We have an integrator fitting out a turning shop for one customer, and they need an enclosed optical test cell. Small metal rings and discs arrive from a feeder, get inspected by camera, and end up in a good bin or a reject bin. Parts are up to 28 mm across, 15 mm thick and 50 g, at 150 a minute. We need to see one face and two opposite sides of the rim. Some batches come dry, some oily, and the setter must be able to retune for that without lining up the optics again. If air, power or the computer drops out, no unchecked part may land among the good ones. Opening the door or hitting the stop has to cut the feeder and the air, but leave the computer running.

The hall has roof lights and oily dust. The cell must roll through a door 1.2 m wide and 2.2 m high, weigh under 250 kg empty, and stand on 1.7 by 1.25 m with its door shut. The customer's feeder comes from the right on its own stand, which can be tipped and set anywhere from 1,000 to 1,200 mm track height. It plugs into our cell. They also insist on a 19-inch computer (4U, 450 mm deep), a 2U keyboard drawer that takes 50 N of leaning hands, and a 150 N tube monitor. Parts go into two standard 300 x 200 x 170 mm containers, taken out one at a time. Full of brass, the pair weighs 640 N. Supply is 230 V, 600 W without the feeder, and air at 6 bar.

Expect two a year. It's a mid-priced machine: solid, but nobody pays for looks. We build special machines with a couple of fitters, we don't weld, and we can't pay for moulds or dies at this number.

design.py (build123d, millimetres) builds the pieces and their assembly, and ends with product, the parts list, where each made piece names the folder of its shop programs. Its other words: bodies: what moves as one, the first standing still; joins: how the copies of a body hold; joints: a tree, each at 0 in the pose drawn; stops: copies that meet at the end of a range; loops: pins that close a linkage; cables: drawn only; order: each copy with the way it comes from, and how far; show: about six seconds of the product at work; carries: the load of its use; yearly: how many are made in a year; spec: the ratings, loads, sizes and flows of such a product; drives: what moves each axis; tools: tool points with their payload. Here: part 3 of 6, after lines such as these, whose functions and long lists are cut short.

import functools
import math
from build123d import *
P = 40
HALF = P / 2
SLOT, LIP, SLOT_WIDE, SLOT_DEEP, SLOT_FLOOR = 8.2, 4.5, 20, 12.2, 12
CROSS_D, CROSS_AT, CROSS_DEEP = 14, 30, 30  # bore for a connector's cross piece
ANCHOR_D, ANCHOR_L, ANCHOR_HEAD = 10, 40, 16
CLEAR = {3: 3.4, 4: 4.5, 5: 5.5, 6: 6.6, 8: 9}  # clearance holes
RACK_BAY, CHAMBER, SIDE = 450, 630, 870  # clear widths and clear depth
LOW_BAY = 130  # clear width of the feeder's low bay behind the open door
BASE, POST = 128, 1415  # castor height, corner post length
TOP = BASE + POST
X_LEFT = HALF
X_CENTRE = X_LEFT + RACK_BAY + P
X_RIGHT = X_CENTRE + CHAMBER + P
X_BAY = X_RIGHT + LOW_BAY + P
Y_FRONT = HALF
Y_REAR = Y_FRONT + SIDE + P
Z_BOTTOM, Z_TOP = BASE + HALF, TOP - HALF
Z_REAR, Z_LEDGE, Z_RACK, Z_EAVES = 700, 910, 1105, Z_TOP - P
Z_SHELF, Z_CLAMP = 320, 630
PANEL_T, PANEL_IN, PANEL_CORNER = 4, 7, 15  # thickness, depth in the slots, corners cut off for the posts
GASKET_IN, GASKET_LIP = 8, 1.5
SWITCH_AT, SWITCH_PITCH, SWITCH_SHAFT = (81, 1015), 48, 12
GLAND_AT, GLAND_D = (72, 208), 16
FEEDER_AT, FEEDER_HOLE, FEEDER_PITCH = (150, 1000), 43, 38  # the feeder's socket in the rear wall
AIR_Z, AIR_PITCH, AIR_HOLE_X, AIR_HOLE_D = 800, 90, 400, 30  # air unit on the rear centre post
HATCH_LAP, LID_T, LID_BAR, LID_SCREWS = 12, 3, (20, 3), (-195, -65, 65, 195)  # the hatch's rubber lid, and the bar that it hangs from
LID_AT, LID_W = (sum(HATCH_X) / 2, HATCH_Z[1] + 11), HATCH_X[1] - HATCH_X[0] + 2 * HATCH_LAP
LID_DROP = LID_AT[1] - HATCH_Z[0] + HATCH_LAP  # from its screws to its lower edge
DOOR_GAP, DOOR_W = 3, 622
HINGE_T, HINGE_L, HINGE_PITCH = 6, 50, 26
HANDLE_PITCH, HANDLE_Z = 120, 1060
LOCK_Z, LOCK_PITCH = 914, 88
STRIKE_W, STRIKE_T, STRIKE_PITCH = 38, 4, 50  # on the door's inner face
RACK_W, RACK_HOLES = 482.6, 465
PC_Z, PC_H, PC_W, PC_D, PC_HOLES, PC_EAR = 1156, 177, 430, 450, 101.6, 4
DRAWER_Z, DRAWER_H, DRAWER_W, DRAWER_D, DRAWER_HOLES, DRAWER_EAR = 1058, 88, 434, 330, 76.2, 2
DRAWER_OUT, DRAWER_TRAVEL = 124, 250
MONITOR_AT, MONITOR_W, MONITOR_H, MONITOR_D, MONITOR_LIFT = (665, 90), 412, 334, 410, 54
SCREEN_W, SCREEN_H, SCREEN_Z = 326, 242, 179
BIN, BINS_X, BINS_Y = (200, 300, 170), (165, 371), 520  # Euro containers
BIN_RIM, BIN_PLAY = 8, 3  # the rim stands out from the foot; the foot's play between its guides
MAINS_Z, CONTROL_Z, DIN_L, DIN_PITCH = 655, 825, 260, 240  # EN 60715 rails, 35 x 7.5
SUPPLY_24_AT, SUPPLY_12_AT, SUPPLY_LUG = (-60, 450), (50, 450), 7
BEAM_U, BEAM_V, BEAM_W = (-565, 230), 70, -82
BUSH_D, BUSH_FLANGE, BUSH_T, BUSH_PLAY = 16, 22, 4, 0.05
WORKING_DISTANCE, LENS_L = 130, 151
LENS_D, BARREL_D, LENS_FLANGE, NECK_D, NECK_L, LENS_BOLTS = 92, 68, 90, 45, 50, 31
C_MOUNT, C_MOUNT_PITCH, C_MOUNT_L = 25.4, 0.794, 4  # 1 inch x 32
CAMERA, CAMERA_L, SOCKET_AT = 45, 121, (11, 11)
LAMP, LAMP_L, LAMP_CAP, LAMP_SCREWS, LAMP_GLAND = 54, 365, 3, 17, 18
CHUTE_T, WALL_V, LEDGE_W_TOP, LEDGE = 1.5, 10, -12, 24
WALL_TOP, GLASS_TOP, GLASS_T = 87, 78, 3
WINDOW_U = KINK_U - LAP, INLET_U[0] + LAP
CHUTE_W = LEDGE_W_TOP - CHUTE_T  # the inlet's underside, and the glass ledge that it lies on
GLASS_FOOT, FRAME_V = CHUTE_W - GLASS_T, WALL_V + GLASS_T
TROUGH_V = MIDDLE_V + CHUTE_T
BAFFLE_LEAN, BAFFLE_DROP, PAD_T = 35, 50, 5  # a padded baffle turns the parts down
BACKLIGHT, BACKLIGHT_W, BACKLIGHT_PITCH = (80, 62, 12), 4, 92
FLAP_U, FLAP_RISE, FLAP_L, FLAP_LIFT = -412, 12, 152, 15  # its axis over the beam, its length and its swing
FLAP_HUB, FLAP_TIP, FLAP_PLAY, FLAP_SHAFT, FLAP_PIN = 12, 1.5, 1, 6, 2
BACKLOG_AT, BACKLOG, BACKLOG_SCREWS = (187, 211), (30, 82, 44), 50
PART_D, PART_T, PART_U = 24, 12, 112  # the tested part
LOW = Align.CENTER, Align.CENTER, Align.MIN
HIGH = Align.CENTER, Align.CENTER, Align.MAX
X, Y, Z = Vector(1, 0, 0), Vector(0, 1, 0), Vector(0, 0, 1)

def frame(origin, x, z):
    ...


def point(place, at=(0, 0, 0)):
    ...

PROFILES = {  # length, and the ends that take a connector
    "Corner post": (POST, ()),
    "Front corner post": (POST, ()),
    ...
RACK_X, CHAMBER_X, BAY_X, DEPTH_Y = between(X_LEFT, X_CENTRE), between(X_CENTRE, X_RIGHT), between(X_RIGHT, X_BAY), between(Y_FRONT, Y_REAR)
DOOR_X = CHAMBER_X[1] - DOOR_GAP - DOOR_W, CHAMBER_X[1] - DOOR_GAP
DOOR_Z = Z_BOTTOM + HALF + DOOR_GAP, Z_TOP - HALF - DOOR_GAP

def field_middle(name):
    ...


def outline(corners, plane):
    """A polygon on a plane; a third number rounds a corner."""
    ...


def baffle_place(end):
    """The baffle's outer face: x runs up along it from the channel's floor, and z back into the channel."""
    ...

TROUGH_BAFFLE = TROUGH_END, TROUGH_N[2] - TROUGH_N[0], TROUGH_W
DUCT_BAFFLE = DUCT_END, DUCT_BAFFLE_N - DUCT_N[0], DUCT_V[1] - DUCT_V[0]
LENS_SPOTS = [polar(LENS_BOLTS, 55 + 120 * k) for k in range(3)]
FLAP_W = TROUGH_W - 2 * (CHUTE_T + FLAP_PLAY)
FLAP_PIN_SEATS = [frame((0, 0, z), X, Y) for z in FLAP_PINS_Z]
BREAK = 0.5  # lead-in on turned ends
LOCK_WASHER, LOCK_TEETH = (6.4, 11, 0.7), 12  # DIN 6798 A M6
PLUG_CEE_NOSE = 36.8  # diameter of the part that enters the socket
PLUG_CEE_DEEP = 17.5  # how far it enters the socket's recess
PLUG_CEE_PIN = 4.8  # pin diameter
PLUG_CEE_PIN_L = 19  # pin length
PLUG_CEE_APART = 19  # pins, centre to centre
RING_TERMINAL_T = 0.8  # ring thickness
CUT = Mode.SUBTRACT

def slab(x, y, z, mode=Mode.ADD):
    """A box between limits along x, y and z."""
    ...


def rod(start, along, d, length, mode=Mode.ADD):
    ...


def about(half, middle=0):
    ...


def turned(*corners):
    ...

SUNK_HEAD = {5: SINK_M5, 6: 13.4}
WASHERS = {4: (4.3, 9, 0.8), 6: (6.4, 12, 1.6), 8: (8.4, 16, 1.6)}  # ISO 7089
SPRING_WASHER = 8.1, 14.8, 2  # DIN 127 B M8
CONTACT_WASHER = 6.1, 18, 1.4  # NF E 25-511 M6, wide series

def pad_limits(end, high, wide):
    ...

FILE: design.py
def baffle_pad(end, high, wide):
    with BuildPart() as pad:
        with Locations(baffle_place(end)):
            slab(*pad_limits(end, high, wide), (CHUTE_T, CHUTE_T + PAD_T))
    return pad.part


def make_trough_pad():
    return baffle_pad(*TROUGH_BAFFLE)


def make_duct_pad():
    return baffle_pad(*DUCT_BAFFLE)


GUIDE_FOOT, GUIDE_TAB = 4, 16


def make_cable_guide():
    with BuildPart() as guide:
        slab((-GUIDE_TAB - 8, 6), about(10), (0, GUIDE_FOOT))
        slab(about(6), about(22), (0, 42))
        fillet(guide.edges().group_by(Axis.Z)[-1].filter_by(Axis.X), 6)
        slab(about(6), about(19), (GUIDE_FOOT, 38), CUT)
        rod((-GUIDE_TAB, 0, 0), Z, CLEAR[6], GUIDE_FOOT, CUT)
    return guide.part


PROTECTOR_H, PROTECTOR_BACK, PROTECTOR_RIB = 14, 2.5, 4


def make_edge_protector():
    long, half = RACK_BAY - 2 * GASKET_LIP - 1, PANEL_T / 2 + 2
    with BuildPart() as strip:
        slab(about(long / 2), about(half), (-PROTECTOR_BACK, PROTECTOR_H - PROTECTOR_BACK))
        slab(about(long / 2), about(PANEL_T / 2), (0, PROTECTOR_H), CUT)
        with Locations((0, -half, PROTECTOR_H / 2)):
            with GridLocations(PROTECTOR_RIB, 0, int(long // PROTECTOR_RIB), 1):
                Box(PROTECTOR_RIB / 4, 1, PROTECTOR_H, mode=CUT)
    return strip.part


# Door fittings

HINGE_SLOT = HALF + DOOR_GAP / 2  # from the pin to the slots of post and stile
HINGE_PIN, HINGE_PIN_L = 6, 18


def hinge_leaf(side):
    """Pin along z at the origin; the leaf lies on y = HINGE_T, and its knuckle is the lower one on the post's side."""
    with BuildPart() as leaf:
        slab((0, side * (HINGE_SLOT + 12)), (0, HINGE_T), about(HINGE_L / 2))
        rod((0, 0, 0), side * Z, 2 * HINGE_T + 0.4, HINGE_L / 2, CUT)
        rod((0, 0, 0), -side * Z, 2 * HINGE_T, HINGE_L / 2)
        with Locations(*[frame((side * HINGE_SLOT, 0, z), X, -Y) for z in about(HINGE_PITCH / 2)]):
            CounterSinkHole(CLEAR[6] / 2, SUNK_HEAD[6] / 2, counter_sink_angle=90)
        if side > 0:
            rod((0, 0, 0), Z, HINGE_PIN - 0.1, HINGE_PIN_L)
        else:
            rod((0, 0, 0), Z, HINGE_PIN, HINGE_PIN_L + 2, CUT)
    return leaf.part


def make_pin_leaf():
    return hinge_leaf(1)


def make_socket_leaf():
    return hinge_leaf(-1)


HANDLE_FOOT, HANDLE_H, HANDLE_W = 8, 42, 22


def make_door_handle():
    half = HANDLE_PITCH / 2
    with BuildPart() as handle:
        bow = [(-half - 11, 0), (-half - 11, HANDLE_H, 16), (half + 11, HANDLE_H, 16), (half + 11, 0), (half - 11, 0), (half - 11, HANDLE_H - 12, 10), (11 - half, HANDLE_H - 12, 10), (11 - half, 0)]
        extrude(outline(bow, Plane.XZ), amount=HANDLE_W / 2, both=True)
        with Locations((-half, 0, HANDLE_H), (half, 0, HANDLE_H)):
            CounterBoreHole(CLEAR[6] / 2, 5.5, HANDLE_H - HANDLE_FOOT)
    return handle.part


LOCK_T, LOCK_L, LOCK_CASE, LOCK_FACE, LOCK_CYLINDERS = 3, 112, (-2, 18), -16, (26, -8)
LOCK_STOP, LOCK_MIDDLE, LOCK_PEG, LOCK_BARREL = P + STRIKE_T, sum(LOCK_CASE) / 2, 6, 10
LOCK_BLOCK, LOCK_EYE_X, DOOR_SENSOR = (22, 18, 60), 33, (14, 18)  # behind the strike
MAGNET_D, MAGNET_L, MAGNET_PITCH = 13, 4.5, 40
CAM_W, CAM_REACH, CAM_PLAY = 12, 28, 0.5  # hangs behind the case while the door is unlocked
SENSOR_LIMITS = about(DOOR_SENSOR[0] / 2, LOCK_EYE_X), (LOCK_STOP, LOCK_STOP + LOCK_BLOCK[1]), about(DOOR_SENSOR[1] / 2)


def make_lock_plate():
    """Its side leaf carries the block that the strike closes on. The edges of its window stop the cam."""
    wide, deep, high = LOCK_BLOCK
    with BuildPart() as plate:
        slab((-HALF, HALF + 2), (-LOCK_T, 0), about(LOCK_L / 2))
        slab((HALF, HALF + 2), (0, LOCK_STOP), about(high / 2))
        slab((HALF, HALF + wide), (LOCK_STOP, LOCK_STOP + deep), about(high / 2))
        slab(*SENSOR_LIMITS, CUT)
        for z in about(MAGNET_PITCH / 2):
            rod((LOCK_EYE_X, LOCK_STOP, z), Y, MAGNET_D + 0.1, MAGNET_L, CUT)
        for z in about(LOCK_PITCH / 2):
            rod((0, 0, z), -Y, CLEAR[6], LOCK_T, CUT)
        upper, lower = LOCK_CYLINDERS
        rod((LOCK_MIDDLE, 0, upper), -Y, LOCK_PEG, LOCK_T, CUT)
        slab((LOCK_MIDDLE - CAM_W / 2, HALF + 2), (-LOCK_T, 0), (lower - CAM_REACH - 1, lower + CAM_W / 2), CUT)
    return plate.part


def make_lock_magnet():
    with BuildPart() as magnet:
        Cylinder(MAGNET_D / 2, MAGNET_L, align=LOW)
    return magnet.part


def make_door_sensor():
    with BuildPart() as sensor:
        slab(*SENSOR_LIMITS)
    return sensor.part


def make_lock_case():
    upper, lower = LOCK_CYLINDERS
    with BuildPart() as case:
        slab(LOCK_CASE, (LOCK_FACE, -LOCK_T), about(37))
        fillet(case.edges().filter_by(Axis.Y), 3)
        rod((LOCK_MIDDLE, 0, upper), -Y, LOCK_PEG, LOCK_T)
        rod((LOCK_MIDDLE, 0, lower), -Y, LOCK_PEG + 0.1, -LOCK_FACE, CUT)
        for z in LOCK_CYLINDERS:
            rod((LOCK_MIDDLE, LOCK_FACE, z), Y, LOCK_BARREL, LOCK_BARREL, CUT)
            rod((LOCK_MIDDLE, LOCK_FACE + LOCK_BARREL - 1, z), Y, LOCK_BARREL + 2, 1, CUT)
    return case.part


def make_lock_cylinder():
    with BuildPart() as cylinder:
        Cylinder(6, 3, align=LOW)
        chamfer(cylinder.edges().sort_by(Axis.Z)[-1], 0.8)
        Cylinder(LOCK_BARREL / 2, LOCK_BARREL, align=HIGH)
        rod((0, 0, -LOCK_BARREL), Z, LOCK_BARREL + 2, 1)  # its retaining ring
        slab(about(0.8), about(3.5), (-4, 3), CUT)
    return cylinder.part


def make_lock_cam():
    """The lower cylinder with its cam; a quarter turn swings it before the door's stile."""
    front = LOCK_FACE + LOCK_T
    with BuildPart() as cam:
        add(make_lock_cylinder())
        rod((0, 0, front), Z, LOCK_PEG, -front - LOCK_BARREL)
        with BuildSketch(Plane.XY.offset(front)):
            with Locations((0, (CAM_W / 2 - CAM_REACH) / 2)):
                SlotOverall(CAM_REACH + CAM_W / 2, CAM_W, rotation=90)
        extrude(amount=CAM_PLAY - LOCK_T)
    return cam.part


def make_strike():
    with BuildPart() as strike:
        with BuildSketch():
            RectangleRounded(STRIKE_PITCH + 24, STRIKE_W, 3)
        extrude(amount=STRIKE_T)
        with Locations(*[(x, 0, STRIKE_T) for x in about(STRIKE_PITCH / 2)]):
            CounterSinkHole(CLEAR[6] / 2, SUNK_HEAD[6] / 2, counter_sink_angle=90)
    return strike.part


SEAL_LIP, SEAL_T, SEAL_PLAY = (3, 6), 1, 0.2


def make_door_seal():
    """In the cabinet's coordinates, with the door shut. Its foot fills the door's outer slots; its lip, which bends against the frame, is drawn just short of it."""
    (left, right), (low, high), lip, foot = DOOR_X, DOOR_Z, DOOR_GAP - SEAL_PLAY, about(SLOT / 2, Y_FRONT)
    with BuildPart() as seal:
        slab((CHAMBER_X[0] + SEAL_PLAY, right + lip), SEAL_LIP, (low - lip, high + lip))
        slab((left - SEAL_T, right + SEAL_T), (SEAL_LIP[0], foot[1]), (low - SEAL_T, high + SEAL_T))
        slab(DOOR_X, (0, P), DOOR_Z, CUT)
        for edge in ((low, low + GASKET_IN), (high - GASKET_IN, high)):
            slab(DOOR_X, foot, edge)
        for edge in ((left, left + GASKET_IN), (right - GASKET_IN, right)):
            slab(edge, foot, (low + P, high - P))
        slab((CHAMBER_X[0], CHAMBER_X[0] + 2 + SEAL_PLAY), SEAL_LIP, about(LOCK_L / 2 + 1, LOCK_Z), CUT)  # trimmed beside the lock's plate
    return seal.part


# Rack computer: origin in the posts' front plane, at the middle of its lower edge

PC_WALL, PC_MIDDLE = 1, PC_H / 2
PC_IN, PC_BACK, PC_TOP = PC_W / 2 - PC_WALL, PC_D - PC_WALL, PC_H - PC_WALL
PC_HANDLE_X, PC_HANDLE_L, PC_HANDLE_OUT = 221, 122, 36
FILTER_X, FILTER_SLOTS, FILTER_SLOT_PITCH, FILTER_ROWS, FILTER_ROW_PITCH = -146, 14, 6.6, (1, -1, -1, 1), 32
PC_DOOR, PC_WINDOW, PC_DOOR_T = ((-67, 198), about(78, PC_MIDDLE + 2)), ((-29, 171), (38, 149)), 3
PC_LOCK, PC_LOCK_BARREL = (-47, -PC_EAR - PC_DOOR_T, 91), 14
BAYS_X, BAYS_Z, BAYS_D = (11, 160), (76, 119), 190
CARDS_X, CARD_Y, CARD_Z = (-190, -160, -130), 280, (10, 120)  # capture, input and output, graphics
CAPTURE_Z, HOOD_Z, HOOD_L = (35, 65, 95), 65, 42
PC_SUPPLY = (126, PC_IN), (PC_BACK - 140, PC_BACK), (PC_WALL, 151)
PC_INLET = 170, PC_BACK, 125
SOCKET_D, SOCKET_L = 12, 8  # M12 x 1
FILTER_T, FAN_T, CASE_SCREW_L, FAN_SCREW_L = 1.5, 25, 6, 28
FILTER_SEATS = [frame((FILTER_X, -PC_EAR - FILTER_T, z), X, -Y) for z in about(70, PC_MIDDLE)]
FAN_SEATS = [frame((x, FAN_T, z), X, Y) for x in about(56.5, FILTER_X) for z in about(55, PC_MIDDLE)]
DOOR_SEATS = [frame((190, 0, z), X, Y) for z in about(60, PC_MIDDLE)]  # the drive door's hinge
DRIVE_SEATS = [frame((x + side, y, 95), Y, side * X) for x, side in zip(BAYS_X, (-1, 1)) for y in (60, 140)]
RETAINER_SEATS = [frame((side * PC_W / 2, y, 162), Y, side * X) for side in (-1, 1) for y in (305, 335)]


def case_holes(seats, d, depth=CASE_SCREW_L + 0.5):
    with Locations(*seats):
        Cylinder(d / 2, depth, align=HIGH, mode=CUT)


def rack_ears(thick, high, pitch):
    slab(about(RACK_W / 2), (-thick, 0), (0, high))
    for x in about(RACK_HOLES / 2):
        for z in about(pitch / 2, high / 2):
            rod((x, 0, z), -Y, 7, thick, CUT)


def make_computer_chassis():
    with BuildPart() as chassis:
        rack_ears(PC_EAR, PC_H, PC_HOLES)
        slab(about(PC_W / 2), (0, PC_D), (0, PC_TOP))
        slab(about(PC_IN), (0, PC_BACK), (PC_WALL, PC_TOP), CUT)
        slab(about(53, FILTER_X), (-PC_EAR, 0), about(63, PC_MIDDLE), CUT)
        slab(PC_WINDOW[0], (-PC_EAR, 0), PC_WINDOW[1], CUT)
        for x in about(PC_HANDLE_X):
            slab(about(5, x), (-PC_HANDLE_OUT, -PC_EAR), about(PC_HANDLE_L / 2, PC_MIDDLE))
            slab(about(5, x), (8 - PC_HANDLE_OUT, -PC_EAR), about(PC_HANDLE_L / 2 - 11, PC_MIDDLE), CUT)
        for x in CARDS_X:
            slab(about(8, x), (PC_BACK, PC_D), (20, 110), CUT)
        slab((135, 205), (PC_BACK, PC_D), (12, 142), CUT)
        with Locations(frame((10, PC_BACK, 110), X, Y)):
            with GridLocations(12, 0, 14, 1):
                Box(6, 80, 2 * PC_WALL, mode=CUT)
        case_holes(DOOR_SEATS + RETAINER_SEATS, CLEAR[3])
        case_holes(FILTER_SEATS, 3)
        case_holes(FAN_SEATS, 3, FAN_T + PC_EAR)
    return chassis.part


def make_computer_lid():
    with BuildPart() as lid:
        slab(about(PC_W / 2), (0, PC_D), (PC_TOP, PC_H))
    return lid.part


def make_filter_cover():
    with BuildPart() as cover:
        with BuildSketch(Plane((FILTER_X, -PC_EAR, PC_MIDDLE), x_dir=X, z_dir=-Y)):
            RectangleRounded(122, 158, 3)
            for row, lean in enumerate(FILTER_ROWS):
                with Locations((0, (1.5 - row) * FILTER_ROW_PITCH)):
                    with GridLocations(FILTER_SLOT_PITCH, 0, FILTER_SLOTS, 1):
                        Polygon((-6 * lean - 1.7, -13), (-6 * lean + 1.7, -13), (6 * lean + 1.7, 13), (6 * lean - 1.7, 13), align=None, mode=CUT)
        extrude(amount=FILTER_T)
        case_holes(FILTER_SEATS, CLEAR[3])
    return cover.part


def make_filter_screw():
    with BuildPart() as screw:
        Cylinder(4.5, 3, align=LOW)
        fillet(screw.edges().sort_by(Axis.Z)[-1], 1.5)
        slab(about(4.5), about(0.6), (1.8, 3), CUT)
        Cylinder(1.5, FILTER_T + PC_EAR, align=HIGH)
    return screw.part


def make_computer_fan():
    with BuildPart() as fan:
        with BuildSketch(Plane((FILTER_X, 0, PC_MIDDLE), x_dir=X, z_dir=Y)):
            RectangleRounded(120, 130, 6)
            Circle(58, mode=CUT)
            Circle(22)
            with PolarLocations(40, 7):
                Rectangle(40, 20)
        extrude(amount=FAN_T)
        case_holes(FAN_SEATS, CLEAR[3], FAN_T)
    return fan.part


def make_drive_door():
    with BuildPart() as door:
        slab(PC_DOOR[0], (PC_LOCK[1], -PC_EAR), PC_DOOR[1])
        fillet(door.edges().filter_by(Axis.Y), 2)
        slab(PC_WINDOW[0], (PC_LOCK[1], -PC_EAR), PC_WINDOW[1], CUT)
        case_holes(DOOR_SEATS, 3)
        rod(PC_LOCK, Y, PC_LOCK_BARREL, PC_DOOR_T, CUT)
    return door.part


def make_drive_window():
    with BuildPart() as pane:
        slab(PC_WINDOW[0], (-PC_EAR - 2, -PC_EAR), PC_WINDOW[1])
    return pane.part


def make_drive_lock():
    """With its key in it, and two more on the ring."""
    x, y, z = PC_LOCK
    with BuildPart() as lock:
        rod(PC_LOCK, -Y, 18, 4)
        rod(PC_LOCK, Y, PC_LOCK_BARREL, PC_DOOR_T)
        slab(about(1, x), (y - 24, y - 4), about(9, z))
        rod((x, y - 20, z - 21), -Y, 28, 1.5)
        rod((x, y - 20, z - 21), -Y, 24, 1.5, CUT)
        with Locations(*[frame((x, y - 21.5, z - 34), X, -Y) * Rot(0, 0, swing) for swing in (-14, 4)]):
            with Locations((0, -8, 0)):
                Cylinder(11, 2, align=LOW)
            with Locations((0, -32, 0)):
                Box(7, 38, 2, align=LOW)
    return lock.part


def make_drives():
    """Switch panel, CD drive, floppy drive and hard disk."""
    (left, right), (low, high), face = BAYS_X, BAYS_Z, 4
    with BuildPart() as drives:
        slab((-35, 177), (0, face + 2), (32, 155))
        slab(PC_WINDOW[0], (0, face), PC_WINDOW[1], CUT)
        slab(BAYS_X, (1, BAYS_D), (low + 1, high - 1))
        slab(BAYS_X, (1, face), (high + 1, 148))
        slab((59, right), (1, 150), (50, low - 1))
        slab((left + 24, right - 24), (face, 150), (high + 8, high + 34))
        slab((left + 8, right - 8), (1, 2), (100, 101), CUT)
        slab((66, 152), (1, 8), (62, 66), CUT)
        slab((138, 152), (-1, 1), (83, 88))
        slab((140, 152), (-1, 1), (54, 59))
        rod((62, 1, 84), -Y, 3, 1)
        slab(about(0.5, left - 7), (face, face + 1), PC_WINDOW[1], CUT)
        for z in (130, 118, 106):
            rod((-12, face, z), -Y, 8, 3)
        for z in (93, 56):
            slab((-27, -9), (0, face), about(12, z))
        case_holes(DRIVE_SEATS, 3)
    return drives.part


def make_drive_cage():
    (left, right), top = BAYS_X, 160
    with BuildPart() as cage:
        slab((left - 1, right + 1), (6, BAYS_D), (PC_WALL, top))
        slab(BAYS_X, (6, BAYS_D), (PC_WALL, top - 1), CUT)
        with Locations(((left + right) / 2, BAYS_D / 2, top)):
            with GridLocations(60, 80, 2, 2):
                Cylinder(16, 4, mode=CUT)
        case_holes(DRIVE_SEATS, CLEAR[3])
    return cage.part


def make_card_retainer():
    with BuildPart() as bar:
        slab(about(PC_IN), (290, 350), (155, 170))
        slab(about(PC_IN - 4), (291, 349), (155, 169), CUT)
        with Locations((0, 320, 170)):
            with GridLocations(66, 0, 6, 1):
                Cylinder(14, 4, mode=CUT)
        case_holes(RETAINER_SEATS, 3)
    return bar.part


def make_main_board():
    with BuildPart() as board:
        slab((-205, 100), (200, PC_BACK - 4), (CARD_Z[0] - 1.6, CARD_Z[0]))
        with Locations((-52, 322, PC_WALL)):
            with GridLocations(140, 110, 3, 3):
                Cylinder(3, CARD_Z[0] - 2, align=LOW)
        slab((-20, 60), (340, 410), (CARD_Z[0], 70))
        with Locations((20, 375, 70)):
            with GridLocations(6, 0, 13, 1):
                Box(3.5, 70, 45, align=HIGH, mode=CUT)
        for y in (270, 282):
            slab((-45, 88), about(2, y), (CARD_Z[0], 42))
    return board.part


def card():
    slab(about(0.8), (CARD_Y, PC_BACK - 1), CARD_Z)
    slab(about(9), (PC_BACK - 1, PC_BACK), CARD_Z)
    for y in (320, 380):
        slab((0.8, 4), about(16, y), about(16, 60))


def make_capture_card():
    with BuildPart() as board:
        card()
        for z in CAPTURE_Z:
            rod((0, PC_BACK, z), Y, SOCKET_D, SOCKET_L + 2 * PC_WALL)
    return board.part


def make_plugged_card():
    """A card with the hood of its sub-D plug."""
    with BuildPart() as board:
        card()
        slab(about(7.5), (PC_BACK, PC_BACK + HOOD_L), about(20, HOOD_Z))
    return board.part


def make_computer_supply():
    x, y, z = PC_INLET
    with BuildPart() as supply:
        slab(*PC_SUPPLY)
        slab(about(15, x), (y, y + HOOD_L), about(10, z))
        rod((x, y, 55), -Y, 66, 4, CUT)
    return supply.part


# Keyboard drawer, shut: origin as the computer's

DRAWER_WALL, DRAWER_FRONT = 1.2, (-16, -6)
TRAY_HALF, TRAY_Z, TRAY_END = 202, (38, 62), DRAWER_D - 4
RUNNER_L, RUNNER_Z, RUNNER_DEEP = 56, (42, 56), 7
KEYBOARD, KEYBOARD_AT, KEY_GRID, KEYS = (280, 116, 17), (-57, 56), 18, (15, 6)
MOUSE, MOUSE_AT = (90, 52, 26), (142, 30)
DRAWER_LEADS_Z = 72  # the leads leave over the tray's rear wall

def make_drawer_case():
    inside = DRAWER_W / 2 - DRAWER_WALL
    with BuildPart() as case:
        rack_ears(DRAWER_EAR, DRAWER_H, DRAWER_HOLES)
        slab(about(DRAWER_W / 2), (0, DRAWER_D), (0, DRAWER_H))
        slab(about(inside), (-DRAWER_EAR, DRAWER_D - DRAWER_WALL), (DRAWER_WALL, DRAWER_H - DRAWER_WALL), CUT)
        for s in (-1, 1):  # the slides' outer rails; the ends of their tracks are the stops
            slab((s * (TRAY_HALF + 0.5), s * inside), (0, DRAWER_D - DRAWER_WALL), (RUNNER_Z[0] - 8, RUNNER_Z[1] + 8))
            slab((s * TRAY_HALF, s * (TRAY_HALF + RUNNER_DEEP + 0.1)), (TRAY_END - RUNNER_L - DRAWER_TRAVEL, TRAY_END), (RUNNER_Z[0], RUNNER_Z[1] + 0.1), CUT)
        rod((0, DRAWER_D, DRAWER_LEADS_Z), -Y, 24, DRAWER_WALL, CUT)
    return case.part


def make_drawer_bar():
    with BuildPart() as bar:
        slab(about(DRAWER_W / 2 - DRAWER_WALL), (-DRAWER_EAR, 14), (DRAWER_H - 12, DRAWER_H - DRAWER_WALL))
    return bar.part


def make_drawer_tray():
    front, back = DRAWER_FRONT
    with BuildPart() as tray:
        ridge = [(back, 0), (front, 0), (front, 47), (front - 9, 49, 2), (front - 9, 58, 3), (front, 63), (front, DRAWER_H), (back, DRAWER_H)]
        extrude(outline(ridge, Plane.YZ), amount=RACK_W / 2, both=True)
        slab(about(TRAY_HALF), (back, TRAY_END), TRAY_Z)
        slab(about(TRAY_HALF - 2), (back, TRAY_END - 2), (TRAY_Z[0] + 2, TRAY_Z[1]), CUT)
        slab(about(3, 90), (back, 240), TRAY_Z)  # divides the mouse's field from the keyboard
        for s in (-1, 1):
            slab((s * TRAY_HALF, s * (TRAY_HALF + RUNNER_DEEP)), (TRAY_END - RUNNER_L, TRAY_END), RUNNER_Z)
    return tray.part


def make_drawer_lock():
    with BuildPart() as lock:
        rod((0, DRAWER_FRONT[0], 31), -Y, 19, 3)
        chamfer(lock.edges().sort_by(Axis.Y)[0], 1)
        slab(about(1), (DRAWER_FRONT[0] - 3, DRAWER_FRONT[0] - 1), about(5, 31), CUT)
    return lock.part


def make_keyboard():
    with BuildPart() as keyboard:
        Box(*KEYBOARD, align=LOW)
        fillet(keyboard.edges().filter_by(Axis.Z), 4)
        with Locations((0, 0, KEYBOARD[2])):
            with GridLocations(KEY_GRID, KEY_GRID, *KEYS):
                Box(KEY_GRID - 4, KEY_GRID - 4, 7, align=LOW)
    return keyboard.part


def make_mouse():
    with BuildPart() as mouse:
        with BuildSketch():
            SlotOverall(*MOUSE[:2])
        extrude(amount=MOUSE[2])
        fillet(mouse.edges().group_by(Axis.Z)[-1], 16)
    return mouse.part


# Monitor: origin on the roof, under the middle of its front

MONITOR_CROWN, MONITOR_CHIN, BEZEL_D, BEZEL_SINK = 10, 14, 70, 12
FOOT_D, FOOT_Y, MONITOR_NECK, KNOB_D, KNOB_Z = 260, 170, 140, 40, 16
SCREEN_MIDDLE = MONITOR_LIFT + SCREEN_Z
MONITOR_BACK = [(BEZEL_D, 396, MONITOR_LIFT - 8, MONITOR_LIFT + MONITOR_H - 6), (250, 350, MONITOR_LIFT - 8, 350), (MONITOR_D, 260, MONITOR_LIFT - 8, 300)]  # y, width, bottom, top


def upright_section(y, wide, low, high, radius):
    with BuildSketch(Plane((0, y, (low + high) / 2), x_dir=X, z_dir=-Y)) as section:
        RectangleRounded(wide, high - low, radius)
    return section.sketch


def screen_section(y, wide, high, radius=2):
    return upright_section(y, wide, *about(high / 2, SCREEN_MIDDLE), radius)


def make_monitor_housing():
    half, low, high, wall = MONITOR_W / 2, MONITOR_LIFT, MONITOR_LIFT + MONITOR_H, 3
    with BuildPart() as housing:
        with BuildSketch(Plane.XZ) as front:
            with BuildLine():
                ThreePointArc((-half, low), (0, low - MONITOR_CHIN), (half, low))
                Line((half, low), (half, high))
                ThreePointArc((half, high), (0, high + MONITOR_CROWN), (-half, high))
                Line((-half, high), (-half, low))
            make_face()
            fillet(front.vertices(), 6)
        extrude(amount=-BEZEL_D)
        fillet(housing.edges().group_by(Axis.Y)[0], 4)
        loft([upright_section(*section, 24) for section in MONITOR_BACK], ruled=True)
        inside = [(BEZEL_SINK + wall, 380, low + 8, high - 12), *[(min(y, MONITOR_D - wall), wide - 2 * wall, a + wall, b - wall) for y, wide, a, b in MONITOR_BACK]]
        loft([upright_section(*section, 21) for section in inside], ruled=True, mode=CUT)
        loft([screen_section(0, SCREEN_W + 42, SCREEN_H + 4), screen_section(BEZEL_SINK, SCREEN_W, SCREEN_H), screen_section(BEZEL_SINK + wall, SCREEN_W, SCREEN_H)], ruled=True, mode=CUT)
        with Locations(frame((0, MONITOR_D, 220), X, Y)):  # vents
            with GridLocations(12, 0, 16, 1):
                Box(4, 90, 4 * wall, mode=CUT)
        rod((28, 0, low + KNOB_Z - 8), -Y, 8, 1.5)
        rod((28, 0, low + KNOB_Z), -Y, 3, 0.5)
    return housing.part


def make_picture_tube():
    face = BEZEL_SINK + 3
    with BuildPart() as tube:
        loft([screen_section(face, 350, 266, 20), screen_section(90, 350, 266, 20), screen_section(260, 70, 70, 30)], ruled=True)
        rod((0, 260, SCREEN_MIDDLE), Y, 30, 120)
    return tube.part


def make_monitor_knob():
    with BuildPart() as knob:
        rod((0, 0, MONITOR_LIFT + KNOB_Z), -Y, KNOB_D, 5)
        fillet(knob.edges().sort_by(Axis.Y)[0], 3)
        with Locations((-3, -10, MONITOR_LIFT + KNOB_Z + 12)):  # for a finger
            Sphere(6, mode=CUT)
    return knob.part


def make_monitor_foot():
    neck, top = MONITOR_NECK / 2, MONITOR_BACK[0][2]
    with BuildPart() as foot:
        with Locations((0, FOOT_Y, 0)):
            add(turned((0, 0), (FOOT_D / 2, 0), (FOOT_D / 2, 4, 2), (neck, 14), (neck, top), (0, top)))
    return foot.part


# Optics: the lens's seat is on z = 0, and it looks along -z

LENS_FRONT, LENS_CONE, LENS_THREAD, LENS_GLASS = 46, 60, 9, 82
CAMERA_CAP, SEAM = 5, 0.5


def screw_head(d):
    """A slotted pan head on a housing."""
    with BuildPart() as head:
        Cylinder(d / 2, d / 4, align=LOW)
        fillet(head.edges().sort_by(Axis.Z)[-1], d / 8)
        slab(about(d / 2), about(d / 12), (d / 10, d / 4), CUT)
    return head.part


def make_lens():
    front, neck, glass = -LENS_L, (NECK_D - 0.1) / 2, LENS_GLASS / 2
    outside = [(LENS_D / 2, front), (LENS_D / 2, front + LENS_FRONT, 20), (BARREL_D / 2, front + LENS_FRONT + LENS_CONE, 20), (BARREL_D / 2, -6), (LENS_FLANGE / 2, -6), (LENS_FLANGE / 2, 0), (neck, 0)]
    rings = [(neck, 20), (neck - 2, 20), (neck - 2, 23), (neck, 23), (neck, NECK_L - 9), (neck - 5, NECK_L - 7), (neck - 5, NECK_L), (C_MOUNT / 2, NECK_L), (C_MOUNT / 2, NECK_L + C_MOUNT_L)]
    inside = [(9, NECK_L + C_MOUNT_L), (9, 0), (glass - 3, front + LENS_FRONT), (glass - 3, front + 16), (glass, front + 16), (glass, front)]
    with BuildPart() as lens:
        add(turned(*outside, *rings, *inside))
        with Locations(*LENS_SPOTS):
            Cylinder(2, LENS_THREAD, align=HIGH, mode=CUT)
        with Locations(frame((0, -neck, NECK_L - 13), X, -Y)):  # the sunk screw that locks the iris
            Cylinder(2.5, 1, align=HIGH, mode=CUT)
            Box(5, 0.8, 2, align=HIGH, mode=CUT)
    return lens.part


def make_lens_glass():
    with BuildPart() as glass:
        rod((0, 0, 4 - LENS_L), Z, LENS_GLASS, 12)
    return glass.part


def make_camera():
    with BuildPart() as camera:
        Box(CAMERA, CAMERA, CAMERA_L, align=LOW)
        fillet(camera.edges().filter_by(Axis.Z), 2)
        with BuildSketch(Plane.XY.offset(CAMERA_CAP)):
            Rectangle(CAMERA, CAMERA)
            RectangleRounded(CAMERA - 2 * SEAM, CAMERA - 2 * SEAM, 2, mode=CUT)
        extrude(amount=SEAM, mode=CUT)
        for turn in range(0, 360, 90):
            with Locations(*[Rot(0, 0, turn) * frame((x, -CAMERA / 2, CAMERA_CAP + 4), X, -Y) for x in about(8)]):
                add(screw_head(4))
        Cylinder(C_MOUNT / 2, C_MOUNT_L + 1, align=LOW, mode=CUT)
        Cylinder(9, 17.526, align=LOW, mode=CUT)  # C-mount flange distance
        rod((*SOCKET_AT, CAMERA_L), Z, SOCKET_D, SOCKET_L + 1)
    return camera.part


def make_video_socket():
    with BuildPart() as socket:
        rod((-SOCKET_AT[0], -SOCKET_AT[1], CAMERA_L), Z, 11, 14)
        rod((-SOCKET_AT[0], -SOCKET_AT[1], CAMERA_L + 8), Z, 7, 6, CUT)
    return socket.part


PLUG_D, PLUG_L, ANGLED_PLUG, CAMERA_CABLE = 15, 38, (14, 30), 7


def make_straight_plug():
    with BuildPart() as plug:
        add(turned((SOCKET_D / 2, 0), (PLUG_D / 2, 0), (PLUG_D / 2, 24), (4.5, PLUG_L), (0, PLUG_L), (0, SOCKET_L), (SOCKET_D / 2, SOCKET_L)))
    return plug.part


def make_cable_marker():
    with BuildPart() as marker:
        Cylinder(CAMERA_CABLE / 2 + 1, 14)
        slab((0, 11), about(1), about(7))
        Cylinder(CAMERA_CABLE / 2, 14, mode=CUT)
    return marker.part


def make_angled_plug():
    with BuildPart() as plug:
        Cylinder(PLUG_D / 2, ANGLED_PLUG[0] + 7, align=LOW)
        rod((0, 0, ANGLED_PLUG[0]), Y, 11, ANGLED_PLUG[1])
        Cylinder(SOCKET_D / 2, SOCKET_L, align=LOW, mode=CUT)
    return plug.part


# Line lamp: along z from its gland's cap, shining along +y

LAMP_BORE, LAMP_WINDOW, LAMP_PLUG, LAMP_THREAD, LAMP_GLAND_L = 44, 36, 9, 10, 22
LAMP_BACK_SCREWS = (-12, 15), (12, 65), (12, 230)


def make_lamp_body():
    with BuildPart() as body:
        with BuildSketch(Plane.XY.offset(LAMP_CAP)):
            RectangleRounded(LAMP, LAMP, 6)
            Rectangle(LAMP_BORE, LAMP_BORE, mode=CUT)
            with Locations((0, LAMP / 2)):
                Rectangle(LAMP_WINDOW, LAMP - LAMP_BORE, mode=CUT)
            with PolarLocations(LAMP / 2, 3, start_angle=180, angular_range=270):
                with GridLocations(0, 8, 1, 5):
                    Rectangle(5, 3.5, mode=CUT)
        extrude(amount=LAMP_L - 2 * LAMP_CAP)
        with Locations(*[frame((x, -LAMP / 2, z), X, -Y) for x, z in LAMP_BACK_SCREWS]):
            add(screw_head(4))
    return body.part


def make_lamp_window():
    with BuildPart() as window:
        slab(about(LAMP_WINDOW / 2), (LAMP_BORE / 2, LAMP / 2 - 1), (LAMP_CAP, LAMP_L - LAMP_CAP))
    return window.part


def make_led_strip():
    ends = LAMP_CAP + LAMP_PLUG, LAMP_L - LAMP_CAP - LAMP_PLUG
    with BuildPart() as strip:
        slab(about(12), (-LAMP_BORE / 2, 2 - LAMP_BORE / 2), ends)
        for k in range(16):
            rod((0, 2 - LAMP_BORE / 2, ends[0] + 20 + 20 * k), Y, 8, 4)
    return strip.part


def make_lamp_cap():
    with BuildPart() as cap:
        with BuildSketch():
            RectangleRounded(LAMP, LAMP, 6)
        extrude(amount=LAMP_CAP)
        Box(LAMP_BORE, LAMP_BORE, LAMP_CAP + LAMP_PLUG, align=LOW)
        with GridLocations(2 * LAMP_SCREWS, 0, 2, 1):
            Cylinder(2.5, LAMP_THREAD, align=LOW, mode=CUT)
    return cap.part


def make_lamp_gland():
    with BuildPart() as gland:
        with BuildSketch():
            RegularPolygon(7.5, 6, major_radius=False)
        extrude(amount=-LAMP_GLAND_L / 2)
        Cylinder(7, LAMP_GLAND_L, align=HIGH)
        fillet(gland.edges().sort_by(Axis.Z)[0], 3)
    return gland.part


BACKLIGHT_EAR = 3.5


def make_backlight():
    with BuildPart() as light:
        Box(*BACKLIGHT, align=LOW)
        Box(BACKLIGHT_PITCH + 12, 14, BACKLIGHT_EAR, align=LOW)
        with GridLocations(BACKLIGHT_PITCH, 0, 2, 1):
            Hole(CLEAR[4] / 2)
    return light.part


def make_window_glass():
    """Wall and ledge of the chute at the cameras, in the head's coordinates."""
    with BuildPart() as glass:
        slab(WINDOW_U, (WALL_V, FRAME_V), (GLASS_FOOT, GLASS_TOP))
        slab(WINDOW_U, (WALL_V - LEDGE, FRAME_V), (GLASS_FOOT, CHUTE_W))
    return glass.part


TRIGGER_FOOT, TRIGGER_X, TRIGGER_Z = 3, (10, 40), (26, 87)


def make_trigger_sensor():
    with BuildPart() as sensor:
        slab(TRIGGER_X, about(18), TRIGGER_Z)
        fillet(sensor.edges(), 2)
        slab((-12, TRIGGER_X[0]), about(12), (0, TRIGGER_FOOT))
        slab((TRIGGER_X[0] - TRIGGER_FOOT, TRIGGER_X[0]), about(12), (0, 60))
        rod((sum(TRIGGER_X) / 2, 18, 62), -Y, 18, 2, CUT)
        rod((30, -18, 68), Y, 4, 1, CUT)
        Cylinder(CLEAR[6] / 2, TRIGGER_FOOT, align=LOW, mode=CUT)
    return sensor.part


def make_trigger_plug():
    with BuildPart() as plug:
        rod((sum(TRIGGER_X) / 2, -6, TRIGGER_Z[0]), -Z, 18, 14)
    return plug.part


BACKLOG_THREAD, BACKLOG_EYE = 10, 26


def make_backlog_sensor():
    with BuildPart() as sensor:
        Box(*BACKLOG, align=LOW)
        fillet(sensor.edges().filter_by(Axis.Z), 2)
        with GridLocations(0, BACKLOG_SCREWS, 1, 2):
            Cylinder(2, BACKLOG_THREAD, align=LOW, mode=CUT)
        rod((0, 28, BACKLOG[2]), -Z, 8, 2, CUT)
        rod((0, -BACKLOG[1] / 2, BACKLOG_EYE), Y, 12, 1, CUT)  # its eye looks down on the track
    return sensor.part


def make_backlog_window():
    with BuildPart() as window:
        slab(about(11), (-36, 10), (BACKLOG[2], BACKLOG[2] + 1))
    return window.part


def make_part():
    with BuildPart() as part:
        Cylinder(PART_D / 2, PART_T, align=LOW)
        fillet(part.edges().filter_by(GeomType.CIRCLE), 2)
        Hole(PART_D / 5)
    return part.part


# Air

DRIVE_HALF, DRIVE_Y, DRIVE_H, DRIVE_FOOT, DRIVE_PITCH = 16, (-44, 16), 36, 4, 48
DRIVE_SWITCH, DRIVE_FEED_Y, DRIVE_THREAD, DRIVE_BEARING = (12, 10, 22), -30, 10, 40
FLAP_V = TROUGH_V - CHUTE_T - FLAP_PLAY  # the flap's rear edge
VALVE_X, VALVE_W, VALVE_H, VALVE_FITTING, VALVE_COIL = (-8, 44), 22, 18, 14, 22
VALVE_SPOTS, VALVE_SEAT, VALVE_INLET = [(4, 7), (34, -7)], Vector(19, 0, 10), Vector(VALVE_X[1] + VALVE_FITTING, 0, 6)
PLUNGER_D, PLUNGER_L, PLUNGER_LIFT, ORIFICE, VALVE_WAY, GALLERY = 8, 22, 0.8, 3, 4, (13, 5)
O_RING, O_RING_GROOVE = (6, 1.5), 1.2
VALVE_ON_DRIVE = frame((0, DRIVE_FEED_Y, DRIVE_H), Y, Z)


def make_flap_drive():
    """Stands on the beam, with the valve on its top and the switch that reports the raised flap on its back."""
    (front, back), (wide, deep, high) = DRIVE_Y, DRIVE_SWITCH
    with BuildPart() as drive:
        slab(about(DRIVE_HALF), DRIVE_Y, (0, DRIVE_H))
        fillet(drive.edges().filter_by(Axis.Z), 2)
        slab(about(DRIVE_PITCH / 2 + 8), about(10), (0, DRIVE_FOOT))
        slab(about(wide / 2), (back, back + deep), (FLAP_RISE / 2, FLAP_RISE / 2 + high))
        with GridLocations(DRIVE_PITCH, 0, 2, 1):
            Hole(CLEAR[6] / 2)
        rod((0, front, FLAP_RISE), Y, FLAP_SHAFT, DRIVE_BEARING, CUT)
        rod((0, front + DRIVE_BEARING - 4, FLAP_RISE), Y, FLAP_HUB + 0.1, 4.1, CUT)
        with Locations(VALVE_ON_DRIVE):
            Cylinder(ORIFICE / 2, DRIVE_THREAD, align=HIGH, mode=CUT)
            with Locations(*VALVE_SPOTS):
                Cylinder(2, DRIVE_THREAD, align=HIGH, mode=CUT)
    return drive.part


def make_flap_shaft():
    """In the flap's coordinates."""
    inner = FLAP_V - BEAM_V - DRIVE_Y[0] - DRIVE_BEARING
    with BuildPart() as shaft:
        rod((0, 0, inner), Z, FLAP_SHAFT - BUSH_PLAY, FLAP_W - 1 - inner)
        chamfer(shaft.edges().sort_by(Axis.Z)[-1], BREAK)
        rod((0, 0, inner), Z, FLAP_HUB, 3.95)
        with Locations(*FLAP_PIN_SEATS):
            Hole(FLAP_PIN / 2)
    return shaft.part


def make_fast_valve():
    """Its outlet lies on the drive, at the origin. The plunger shuts the inlet under its seat or, lifted, the exhaust through the coil."""
    over_seat = VALVE_SEAT + Z * GALLERY[1] / 2
    with BuildPart() as valve:
        slab(VALVE_X, about(VALVE_W / 2), (0, VALVE_H))
        rod(VALVE_INLET, -X, 11, VALVE_FITTING)
        rod((VALVE_SEAT.X, 0, VALVE_H), Z, 15, VALVE_COIL)
        rod(VALVE_INLET, -X, VALVE_WAY, VALVE_INLET.X - VALVE_SEAT.X + 3, CUT)
        rod((VALVE_SEAT.X, 0, VALVE_INLET.Z), Z, ORIFICE, VALVE_H + VALVE_COIL, CUT)
        rod(VALVE_SEAT, Z, *GALLERY, CUT)
        rod(VALVE_SEAT, Z, PLUNGER_D + 0.1, PLUNGER_L + PLUNGER_LIFT, CUT)
        rod(over_seat, -X, VALVE_WAY, VALVE_SEAT.X + 3, CUT)
        rod((0, 0, 0), Z, ORIFICE, over_seat.Z, CUT)
        rod((0, 0, 0), Z, O_RING[0] + 2 * O_RING[1] + 0.2, O_RING_GROOVE, CUT)
        with Locations(*VALVE_SPOTS):
            Hole(CLEAR[4] / 2)
    return valve.part


def make_valve_plunger():
    with BuildPart() as plunger:
        with Locations(VALVE_SEAT):
            Cylinder(PLUNGER_D / 2, PLUNGER_L, align=LOW)
            with PolarLocations(PLUNGER_D / 2, 3):  # flutes, for the exhaust
                Cylinder(1.2, PLUNGER_L, align=LOW, mode=CUT)
    return plunger.part


def make_valve_seal():
    with BuildPart() as seal:
        Torus(sum(O_RING) / 2, O_RING[1] / 2)
    return seal.part


AIR_T, AIR_HALF, AIR_Y, AIR_THREAD = 3, 62, 25, 13.157  # G1/4


def make_air_unit():
    """Filter regulator with gauge, pressure switch and dump valve on one bracket."""
    with BuildPart() as unit:
        slab(about(HALF), (0, AIR_T), about(AIR_PITCH / 2 + 10))
        slab(about(AIR_HALF), (AIR_T, 2 * AIR_Y - AIR_T), about(20))
        rod((38, AIR_Y, 20), Z, 32, 45)
        rod((38, AIR_Y, -20), -Z, 36, 85)
        rod((38, 2 * AIR_Y - AIR_T, 0), Y, 40, 24)
        slab((-54, -26), about(14, AIR_Y), (20, 62))
        rod((-40, AIR_Y, -20), -Z, 16, 30)
        rod((-AIR_HALF, AIR_Y, 0), -X, 12, 14)
        rod((AIR_HALF, AIR_Y, 0), -X, AIR_THREAD, 12, CUT)
        for z in about(AIR_PITCH / 2):
            rod((0, 0, z), Y, CLEAR[6], AIR_T, CUT)
    return unit.part


def make_hatch_lid():
    """A rubber sheet that hangs over the hatch; it bends out of a bin's way."""
    with BuildPart() as lid:
        slab(about(LID_W / 2), (-LID_DROP, LID_BAR[0] / 2), (0, LID_T))
        with Locations(*[(x, 0) for x in LID_SCREWS]):
            Hole(CLEAR[4] / 2)
    return lid.part


def make_bin():
    wide, long, high = BIN
    with BuildPart() as box:
        Box(wide - 2 * BIN_RIM, long - 2 * BIN_RIM, high, align=LOW)
        with Locations((0, 0, high)):
            Box(wide, long, 20, align=HIGH)
        fillet(box.edges().filter_by(Axis.Z), 8)
        with Locations((0, 0, high)):
            Box(wide - 24, long - 24, high - 3, align=HIGH, mode=CUT)
    return box.part


# Electrics: z stands on the panel or plate

SWITCH_PLATE, SWITCH_T, SWITCH_KNOB, SWITCH_FLANGE, SWITCH_BODY = 64, 5, 56, 8, (45, 45, 62)


def make_switch_plate():
    with BuildPart() as plate:
        with BuildSketch():
            RectangleRounded(SWITCH_PLATE, SWITCH_PLATE, 3)
        extrude(amount=SWITCH_T)
        with GridLocations(SWITCH_PITCH, SWITCH_PITCH, 2, 2):
            Hole(CLEAR[4] / 2)
    return plate.part


def make_switch_knob():
    with BuildPart() as knob:
        rod((0, 0, SWITCH_T), Z, SWITCH_KNOB, 10)
        slab(about(6), about(SWITCH_KNOB / 2 - 3), (SWITCH_T, SWITCH_T + 26))
        fillet(knob.edges().group_by(Axis.Z)[-1], 3)
    return knob.part


def make_switch_body():
    with BuildPart() as body:
        with Locations((0, 0, -PANEL_T)):
            Box(SWITCH_PLATE - 4, SWITCH_PLATE - 4, SWITCH_FLANGE, align=HIGH)
            Box(*SWITCH_BODY, align=HIGH)
            with GridLocations(SWITCH_PITCH, SWITCH_PITCH, 2, 2):
                Cylinder(2, SWITCH_FLANGE, align=HIGH, mode=CUT)
        Cylinder(SWITCH_SHAFT / 2 - 0.5, PANEL_T, align=HIGH)
    return body.part


GLAND_L = 25


def make_gland():
    with BuildPart() as gland:
        add(turned((4.5, -8), (GLAND_D / 2, -8), (GLAND_D / 2, 0), (7.6, 0), (7.6, 5.5), (10.6, 5.5), (10.6, 19), (7.6, GLAND_L), (4.5, GLAND_L)))
        with BuildSketch():
            RegularPolygon(9.5, 6, major_radius=False)
            Circle(4.5, mode=CUT)
        extrude(amount=3.5)
    return gland.part


def make_gland_nut():
    with BuildPart() as nut:
        with BuildSketch():
            RegularPolygon(12, 6, major_radius=False)
            Circle(GLAND_D / 2, mode=CUT)
        extrude(amount=8)
    return nut.part


DIN_W, DIN_H, DIN_T, DIN_HAT = 35, 7.5, 1, 27  # EN 60715


def make_din_rail():
    with BuildPart() as rail:
        slab(about(DIN_L / 2), about(DIN_HAT / 2), (0, DIN_H))
        slab(about(DIN_L / 2), about(DIN_W / 2), (DIN_H - DIN_T, DIN_H))
        slab(about(DIN_L / 2), about(DIN_HAT / 2 - DIN_T), (DIN_T, DIN_H), CUT)
        with GridLocations(DIN_PITCH, 0, 2, 1):
            Hole(CLEAR[4] / 2)
    return rail.part


DEVICES = {  # width, height and depth above the rail, terminals in a row
    "Mains terminals": (30, 48, 40, 5),
    "Circuit breaker": (36, 85, 44, 2),
    "Mains filter": (45, 80, 60, 3),
    "Contactor": (18, 85, 44, 2),
    "Socket": (45, 76, 58, 3),
    "Safety relay": (22.5, 99, 105, 4),
    "Signal terminals": (48, 48, 40, 8),
}


def device(name):
    wide, high, deep, poles = DEVICES[name]
    across = about(wide / 2 - 0.1)
    with BuildPart() as case:
        slab(across, about(DIN_W / 2 + 4), (DIN_H - 3, DIN_H))
        slab(across, about(DIN_W / 2), (DIN_H - DIN_T, DIN_H), CUT)
        slab(across, about(DIN_W / 2 - 2), (0, DIN_H), CUT)
        slab(across, about(high / 2), (DIN_H, DIN_H + deep))
        with Locations((0, 0, DIN_H + deep)):
            with GridLocations(wide / poles, high - 12, poles, 2):
                Cylinder(2, 6, align=HIGH, mode=CUT)
    return case.part


def modular_device(name):
    wide, _, deep, _ = DEVICES[name]
    with BuildPart() as case:
        add(device(name))
        slab(about(wide / 2 - 0.1), about(22.5), (DIN_H + deep, DIN_H + deep + 22))
        slab(about(wide / 2 - 4), (2, 9), (DIN_H + deep + 22, DIN_H + deep + 30))
    return case.part


SOCKET_FLOOR = DIN_H + DEVICES["Socket"][2] - PLUG_CEE_DEEP


def make_socket():
    with BuildPart() as socket:
        add(device("Socket"))
        rod((0, 0, SOCKET_FLOOR), Z, PLUG_CEE_NOSE + 0.7, PLUG_CEE_DEEP, CUT)
        for x in about(PLUG_CEE_APART / 2):
            rod((x, 0, SOCKET_FLOOR), -Z, PLUG_CEE_PIN, PLUG_CEE_PIN_L + 2, CUT)
    return socket.part


FEEDER_FLANGE, FEEDER_T, FEEDER_RIM, FEEDER_DEEP, FEEDER_GRIP = 50, 4, 8, 45, 14


def make_feeder_socket():
    """A closed cap with a cord grip covers its terminals."""
    with BuildPart() as socket:
        with BuildSketch():
            RectangleRounded(FEEDER_FLANGE, FEEDER_FLANGE, 4)
            with GridLocations(FEEDER_PITCH, FEEDER_PITCH, 2, 2):
                Circle(CLEAR[4] / 2, mode=CUT)
        extrude(amount=FEEDER_T)
        rod((0, 0, FEEDER_RIM), -Z, FEEDER_HOLE - 1, FEEDER_RIM + FEEDER_DEEP)
        rod((0, 0, -FEEDER_DEEP), -Z, 18, FEEDER_GRIP)
        rod((0, 0, FEEDER_RIM), -Z, PLUG_CEE_NOSE + 0.7, PLUG_CEE_DEEP, CUT)
        for x in about(PLUG_CEE_APART / 2):
            rod((x, 0, FEEDER_RIM - PLUG_CEE_DEEP), -Z, PLUG_CEE_PIN, PLUG_CEE_PIN_L, CUT)
    return socket.part


WAY, WAY_L, WAY_WALL, WAY_SLOT, WAY_PITCH, WAY_SLOTS = 40, 210, 2, 8, 14, 15


def make_wiring_duct():
    with BuildPart() as duct:
        slab(about(DIN_L / 2), about(WAY / 2), (0, WAY_WALL))
        slab(about(WAY_L / 2), about(WAY / 2), (0, WAY))
        slab(about(WAY_L / 2), about(WAY / 2 - WAY_WALL), (WAY_WALL, WAY - WAY_WALL), CUT)
        with Locations((0, 0, WAY / 2)):
            with GridLocations(WAY_PITCH, 0, WAY_SLOTS, 1):
                Box(WAY_SLOT, WAY, WAY - 10, mode=CUT)
        with GridLocations(DIN_PITCH, 0, 2, 1):
            Hole(CLEAR[4] / 2)
    return duct.part


SUPPLY_FOOT = 1.5


def power_supply(size):
    long, wide, high = size
    with BuildPart() as supply:
        Box(wide, long, high, align=LOW)
        Box(14, long + 4 * SUPPLY_LUG, SUPPLY_FOOT, align=LOW)
        with GridLocations(0, long + 2 * SUPPLY_LUG, 1, 2):
            Hole(CLEAR[4] / 2)
        slab(about(wide / 2 - 6), (long / 2 - 13, long / 2), (high - 8, high), CUT)  # over the screw terminals
        with Locations((0, -8, high)):
            with GridLocations(8, 0, int(wide // 8) - 2, 1):
                Box(3, long - 40, 3, mode=CUT)
    return supply.part


# ---------------------------------------------------------------- placing and fastening

PLACES, BODIES, JOINS, CONNECTORS = {}, {"cabinet": []}, [], {}
CAP, BUTTON, SUNK = "Cap screw", "Button screw", "Sunk screw"
SERRATED, SPRUNG = ("Lock washer", LOCK_WASHER[2]), ("Spring washer", SPRING_WASHER[2])


def fit(piece, place, body="cabinet"):
    """Adds a copy of a piece, and gives its name."""
    PLACES.setdefault(piece, []).append(place)
    copy = f"{piece}-{len(PLACES[piece])}"
    BODIES.setdefault(body, []).append(copy)
    return copy


def fit_unit(pieces, place, body="cabinet"):
    return [fit(piece, place, body) for piece in pieces]


def copies(piece, shape):
    return [place * shape for place in PLACES[piece]]


def place_of(copy):
    piece, number = copy.rsplit("-", 1)
    return PLACES[piece][int(number) - 1]


def body_of(copy):
    return next(body for body, held in BODIES.items() if copy in held)


def way(place, along=Z):
    return point(place, along) - place.position


def listed(vector):
    return [round(v, 4) for v in Vector(vector)]


def put(pieces, source=None, travel=30, **more):
    step = {"put": [pieces] if isinstance(pieces, str) else list(pieces), **more}
    return step if source is None else {**step, "from": listed(source), "travel": travel}


def aside(name, steps, source, travel=30):
    """Steps that build a group on the bench, and the one that brings it in."""
    return [{"group": name, "steps": steps}, put("@" + name, source, travel)]


def turned_in(copy, travel=20):
    """A hammer head drops into its slot and is given a quarter turn."""
    place = place_of(copy)
    return put(copy, way(place), travel, turn={"at": listed(place.position), "axis": listed(way(place)), "angle": 90})


def screws(kind, d, length, seats, body="cabinet", travel=None):
    """Screws whose heads bear on these seats; a seat's z points out of the work."""
    return [put(fit(f"{kind} M{d}x{length}", seat, body), way(seat), travel or length + 8) for seat in seats]


def stacked(discs, seats, body="cabinet"):
    """Washers, given as (piece, thickness), one on the other; gives the steps and the seats on the last."""
    steps = []
    for disc, thick in discs:
        steps.append(put([fit(disc, seat, body) for seat in seats], way(seats[0])))
        seats = raised(seats, thick)
    return steps, seats


def plain(d):
    return f"Washer M{d}", WASHERS[d][2]


def washed(discs, d, length, seats, body="cabinet"):
    """Cap screws, each on its washers."""
    steps, seats = stacked(discs, seats, body)
    return [*steps, *screws(CAP, d, length, seats, body)]


def hammer_nuts(seats, body="cabinet"):
    """A seat lies on a profile's face, with x along the slot."""
    return [turned_in(fit("Hammer nut", seat * Pos(0, 0, -LIP), body)) for seat in seats]


def raised(seats, by):
    return [seat * Pos(0, 0, by) for seat in seats]


def bolted(steps, seats, grip, length, kind=CAP, body="cabinet"):
    """Nuts into the slots, then the steps that bring the piece, then its M6 screws."""
    return [*hammer_nuts(seats, body), *steps, *screws(kind, 6, length, raised(seats, grip), body)]


def bolt_on(pieces, seats, grip, length, kind=CAP, body="cabinet", travel=30):
    return bolted([put(pieces, way(seats[0]), travel)], seats, grip, length, kind, body)


def member(name, start, along, bored, body="cabinet", base=Location()):
    return fit(name, base * frame(start, along.cross(bored), along), body)


def connect(copy, *hosts):
    """A connector from each bored end of a profile into the slot of its host."""
    length, ends = PROFILES[copy.rsplit("-", 1)[0]]
    for end, host in zip(ends, hosts):
        tip = place_of(copy) * (Pos(0, 0, length) * Rot(0, 180, 0) if end else Location())
        anchor = fit("Anchor", frame(tip.position, way(place_of(host)), way(tip)), body_of(copy))
        cross = fit("Cross piece", tip * Pos(0, 0, CROSS_AT), body_of(copy))
        CONNECTORS[copy, host] = anchor, cross
        JOINS.extend([[anchor, host, "clamp"], [cross, copy, "clamp"], [cross, anchor, "clamp"]])
    return copy


def anchors(host, members):
    return [turned_in(CONNECTORS[copy, host][0]) for copy in members if (copy, host) in CONNECTORS]


def tighten(members, hosts):
    crosses = [CONNECTORS[copy, host][1] for copy in members for host in hosts if (copy, host) in CONNECTORS]
    return [put(cross, way(place_of(cross), -Y), 28) for cross in crosses]


def butted(copy, host):
    return [*anchors(host, [copy]), put(copy, way(place_of(copy)), ANCHOR_L + 5), *tighten([copy], [host])]


def loaded(copy, *hosts):
    """A profile that takes its anchors along, and slides into its hosts' slots from their ends."""
    ends = [CONNECTORS[copy, host][0] for host in hosts]
    return [put(copy), *[put(anchor, -way(place_of(anchor)), ANCHOR_L + 5) for anchor in ends], *tighten([copy], hosts)]


def facing_front(name, y):
    across, up = field_middle(name)
    return frame((across, y, up), X, -Y)


def facing_side(name, x):
    across, up = field_middle(name)
    return frame((x, across, up), Y, X)


def slid_in(name, place, host, source, travel, more=()):
    """A panel slides into the slots with its gasket, which clamps it there."""
    board, strip = fit_unit([f"{name} panel", f"{name} gasket"], place, body_of(host))
    JOINS.extend([[strip, board, "clamp"], [strip, host, "clamp"]])  # the rubber is squeezed between panel and slot
    return aside("gasketed " + board.lower(), [put(board), put(strip, in_place="wound"), *more], source, travel)  # the strip is pushed onto the edges


def bonded(seat, length, body="cabinet"):
    """The toothed washer lies on the metal, and the ring terminal between it and a plain one."""
    steps, (seat,) = stacked([("Contact washer", CONTACT_WASHER[2])], [seat], body)
    return [*steps, put(fit_unit(["Earth ring", "Earth sleeve"], seat, body), way(seat)), *washed([plain(6)], 6, length, raised([seat], RING_TERMINAL_T), body)]


def earth_ring(seat, body="cabinet"):
    return [*hammer_nuts([seat], body), *bonded(seat, 14, body)]


def nutted(seats, grip):
    """M4 screws with lock nuts."""
    return [*screws(BUTTON, 4, 16, seats), put([fit("Lock nut", seat * Pos(0, 0, -grip) * Rot(180, 0, 0)) for seat in seats], -way(seats[0]))]


# ---------------------------------------------------------------- cabinet

CASTOR_TRAIL = 148
CASTORS = []


def castor(post):
    place, n = place_of(post) * Rot(0, 0, -place_of(post).orientation.Z + CASTOR_TRAIL), len(CASTORS) + 1
    CASTORS.append(place)
    return put([fit("Castor head", place), fit("Castor fork", place, f"fork {n}"), fit("Castor wheel", place, f"wheel {n}")], -Z)


def capped(post):
    cap = fit("Post cap", Pos(point(place_of(post)).X, point(place_of(post)).Y, TOP))
    JOINS.append([cap, post, "press"])
    return put(cap, Z, 15)


class Wall:
    """Posts and rails of the front or the rear wall."""

    def __init__(self, name, y, out):
        self.name, self.y, front = name, y, out == -Y
        self.left = member("Front corner post" if front else "Corner post", (X_LEFT, y, BASE), Z, out)
        self.centre = member("Front centre post" if front else "Inner post", (X_CENTRE, y, BASE + P), Z, out)
        self.right = member("Inner post", (X_RIGHT, y, BASE + P), Z, out)
        self.bay = member("Bay post", (X_BAY, y, BASE), Z, out)
        self.bottom = connect(member("Bottom rail", (RACK_X[0], y, Z_BOTTOM), X, out), self.left, self.bay)
        self.lintel = connect(member("Rack bay rail", (RACK_X[0], y, Z_TOP), X, out), self.left, self.centre)
        self.rails = [connect(member("Chamber rail", (CHAMBER_X[0], y, z), X, out), self.centre, self.right) for z in ((Z_TOP,) if front else (Z_TOP, Z_REAR))]
        connect(self.centre, self.bottom)
        connect(self.right, self.bottom)
        self.hosts = self.left, self.centre, self.right, self.bay, self.bottom

    def steps(self, left_panels, chamber_panels):
        """Built flat from the left: each post and panel slides in along the bottom rail."""
        rails, run = [self.bottom, self.lintel, *self.rails], X_BAY - X_LEFT
        inner = {post: [*loaded(post, self.bottom), capped(post), *anchors(post, rails)] for post in (self.centre, self.right)}
        return [
            put(self.left), castor(self.left), capped(self.left), *anchors(self.left, rails),
            put([self.bottom, self.lintel], X, 50), *left_panels,
            *aside(f"{self.name} centre post", inner[self.centre], X, run - RACK_BAY),
            put(self.rails, X, 50), *chamber_panels,
            *aside(f"{self.name} right post", inner[self.right], X, LOW_BAY + 2 * P),
            *slid_in("Bay end", facing_front("Bay end", self.y), self.bottom, X, LOW_BAY + P),
            *aside(f"{self.name} bay post", [put(self.bay), castor(self.bay), *anchors(self.bay, rails)], X, 50),
            *tighten(rails, self.hosts),
        ]


REAR, FRONT = Wall("rear", Y_REAR, Y), Wall("front", Y_FRONT, -Y)


def side_rail(x, z, bored, host):
    return connect(member("Side rail", (x, DEPTH_Y[0], z), Y, bored), getattr(FRONT, host), getattr(REAR, host))


SIDE_RAILS = [
    *[side_rail(X_LEFT, z, -X, "left") for z in (Z_BOTTOM, Z_SHELF, Z_RACK, Z_EAVES)],
    side_rail(X_CENTRE, Z_BOTTOM, -Z, "bottom"), *[side_rail(X_CENTRE, z, -X, "centre") for z in (Z_SHELF, Z_CLAMP, Z_RACK)], side_rail(X_CENTRE, Z_TOP, Z, "centre"),
    side_rail(X_RIGHT, Z_LEDGE, X, "right"), side_rail(X_RIGHT, Z_TOP, Z, "right"),
    *[side_rail(X_BAY, z, X, "bay") for z in (Z_BOTTOM, Z_LEDGE)],
]
SHELF_RAILS, CLAMP_RAIL, DEEP_RUN = (SIDE_RAILS[1], SIDE_RAILS[5]), SIDE_RAILS[6], SIDE + 30
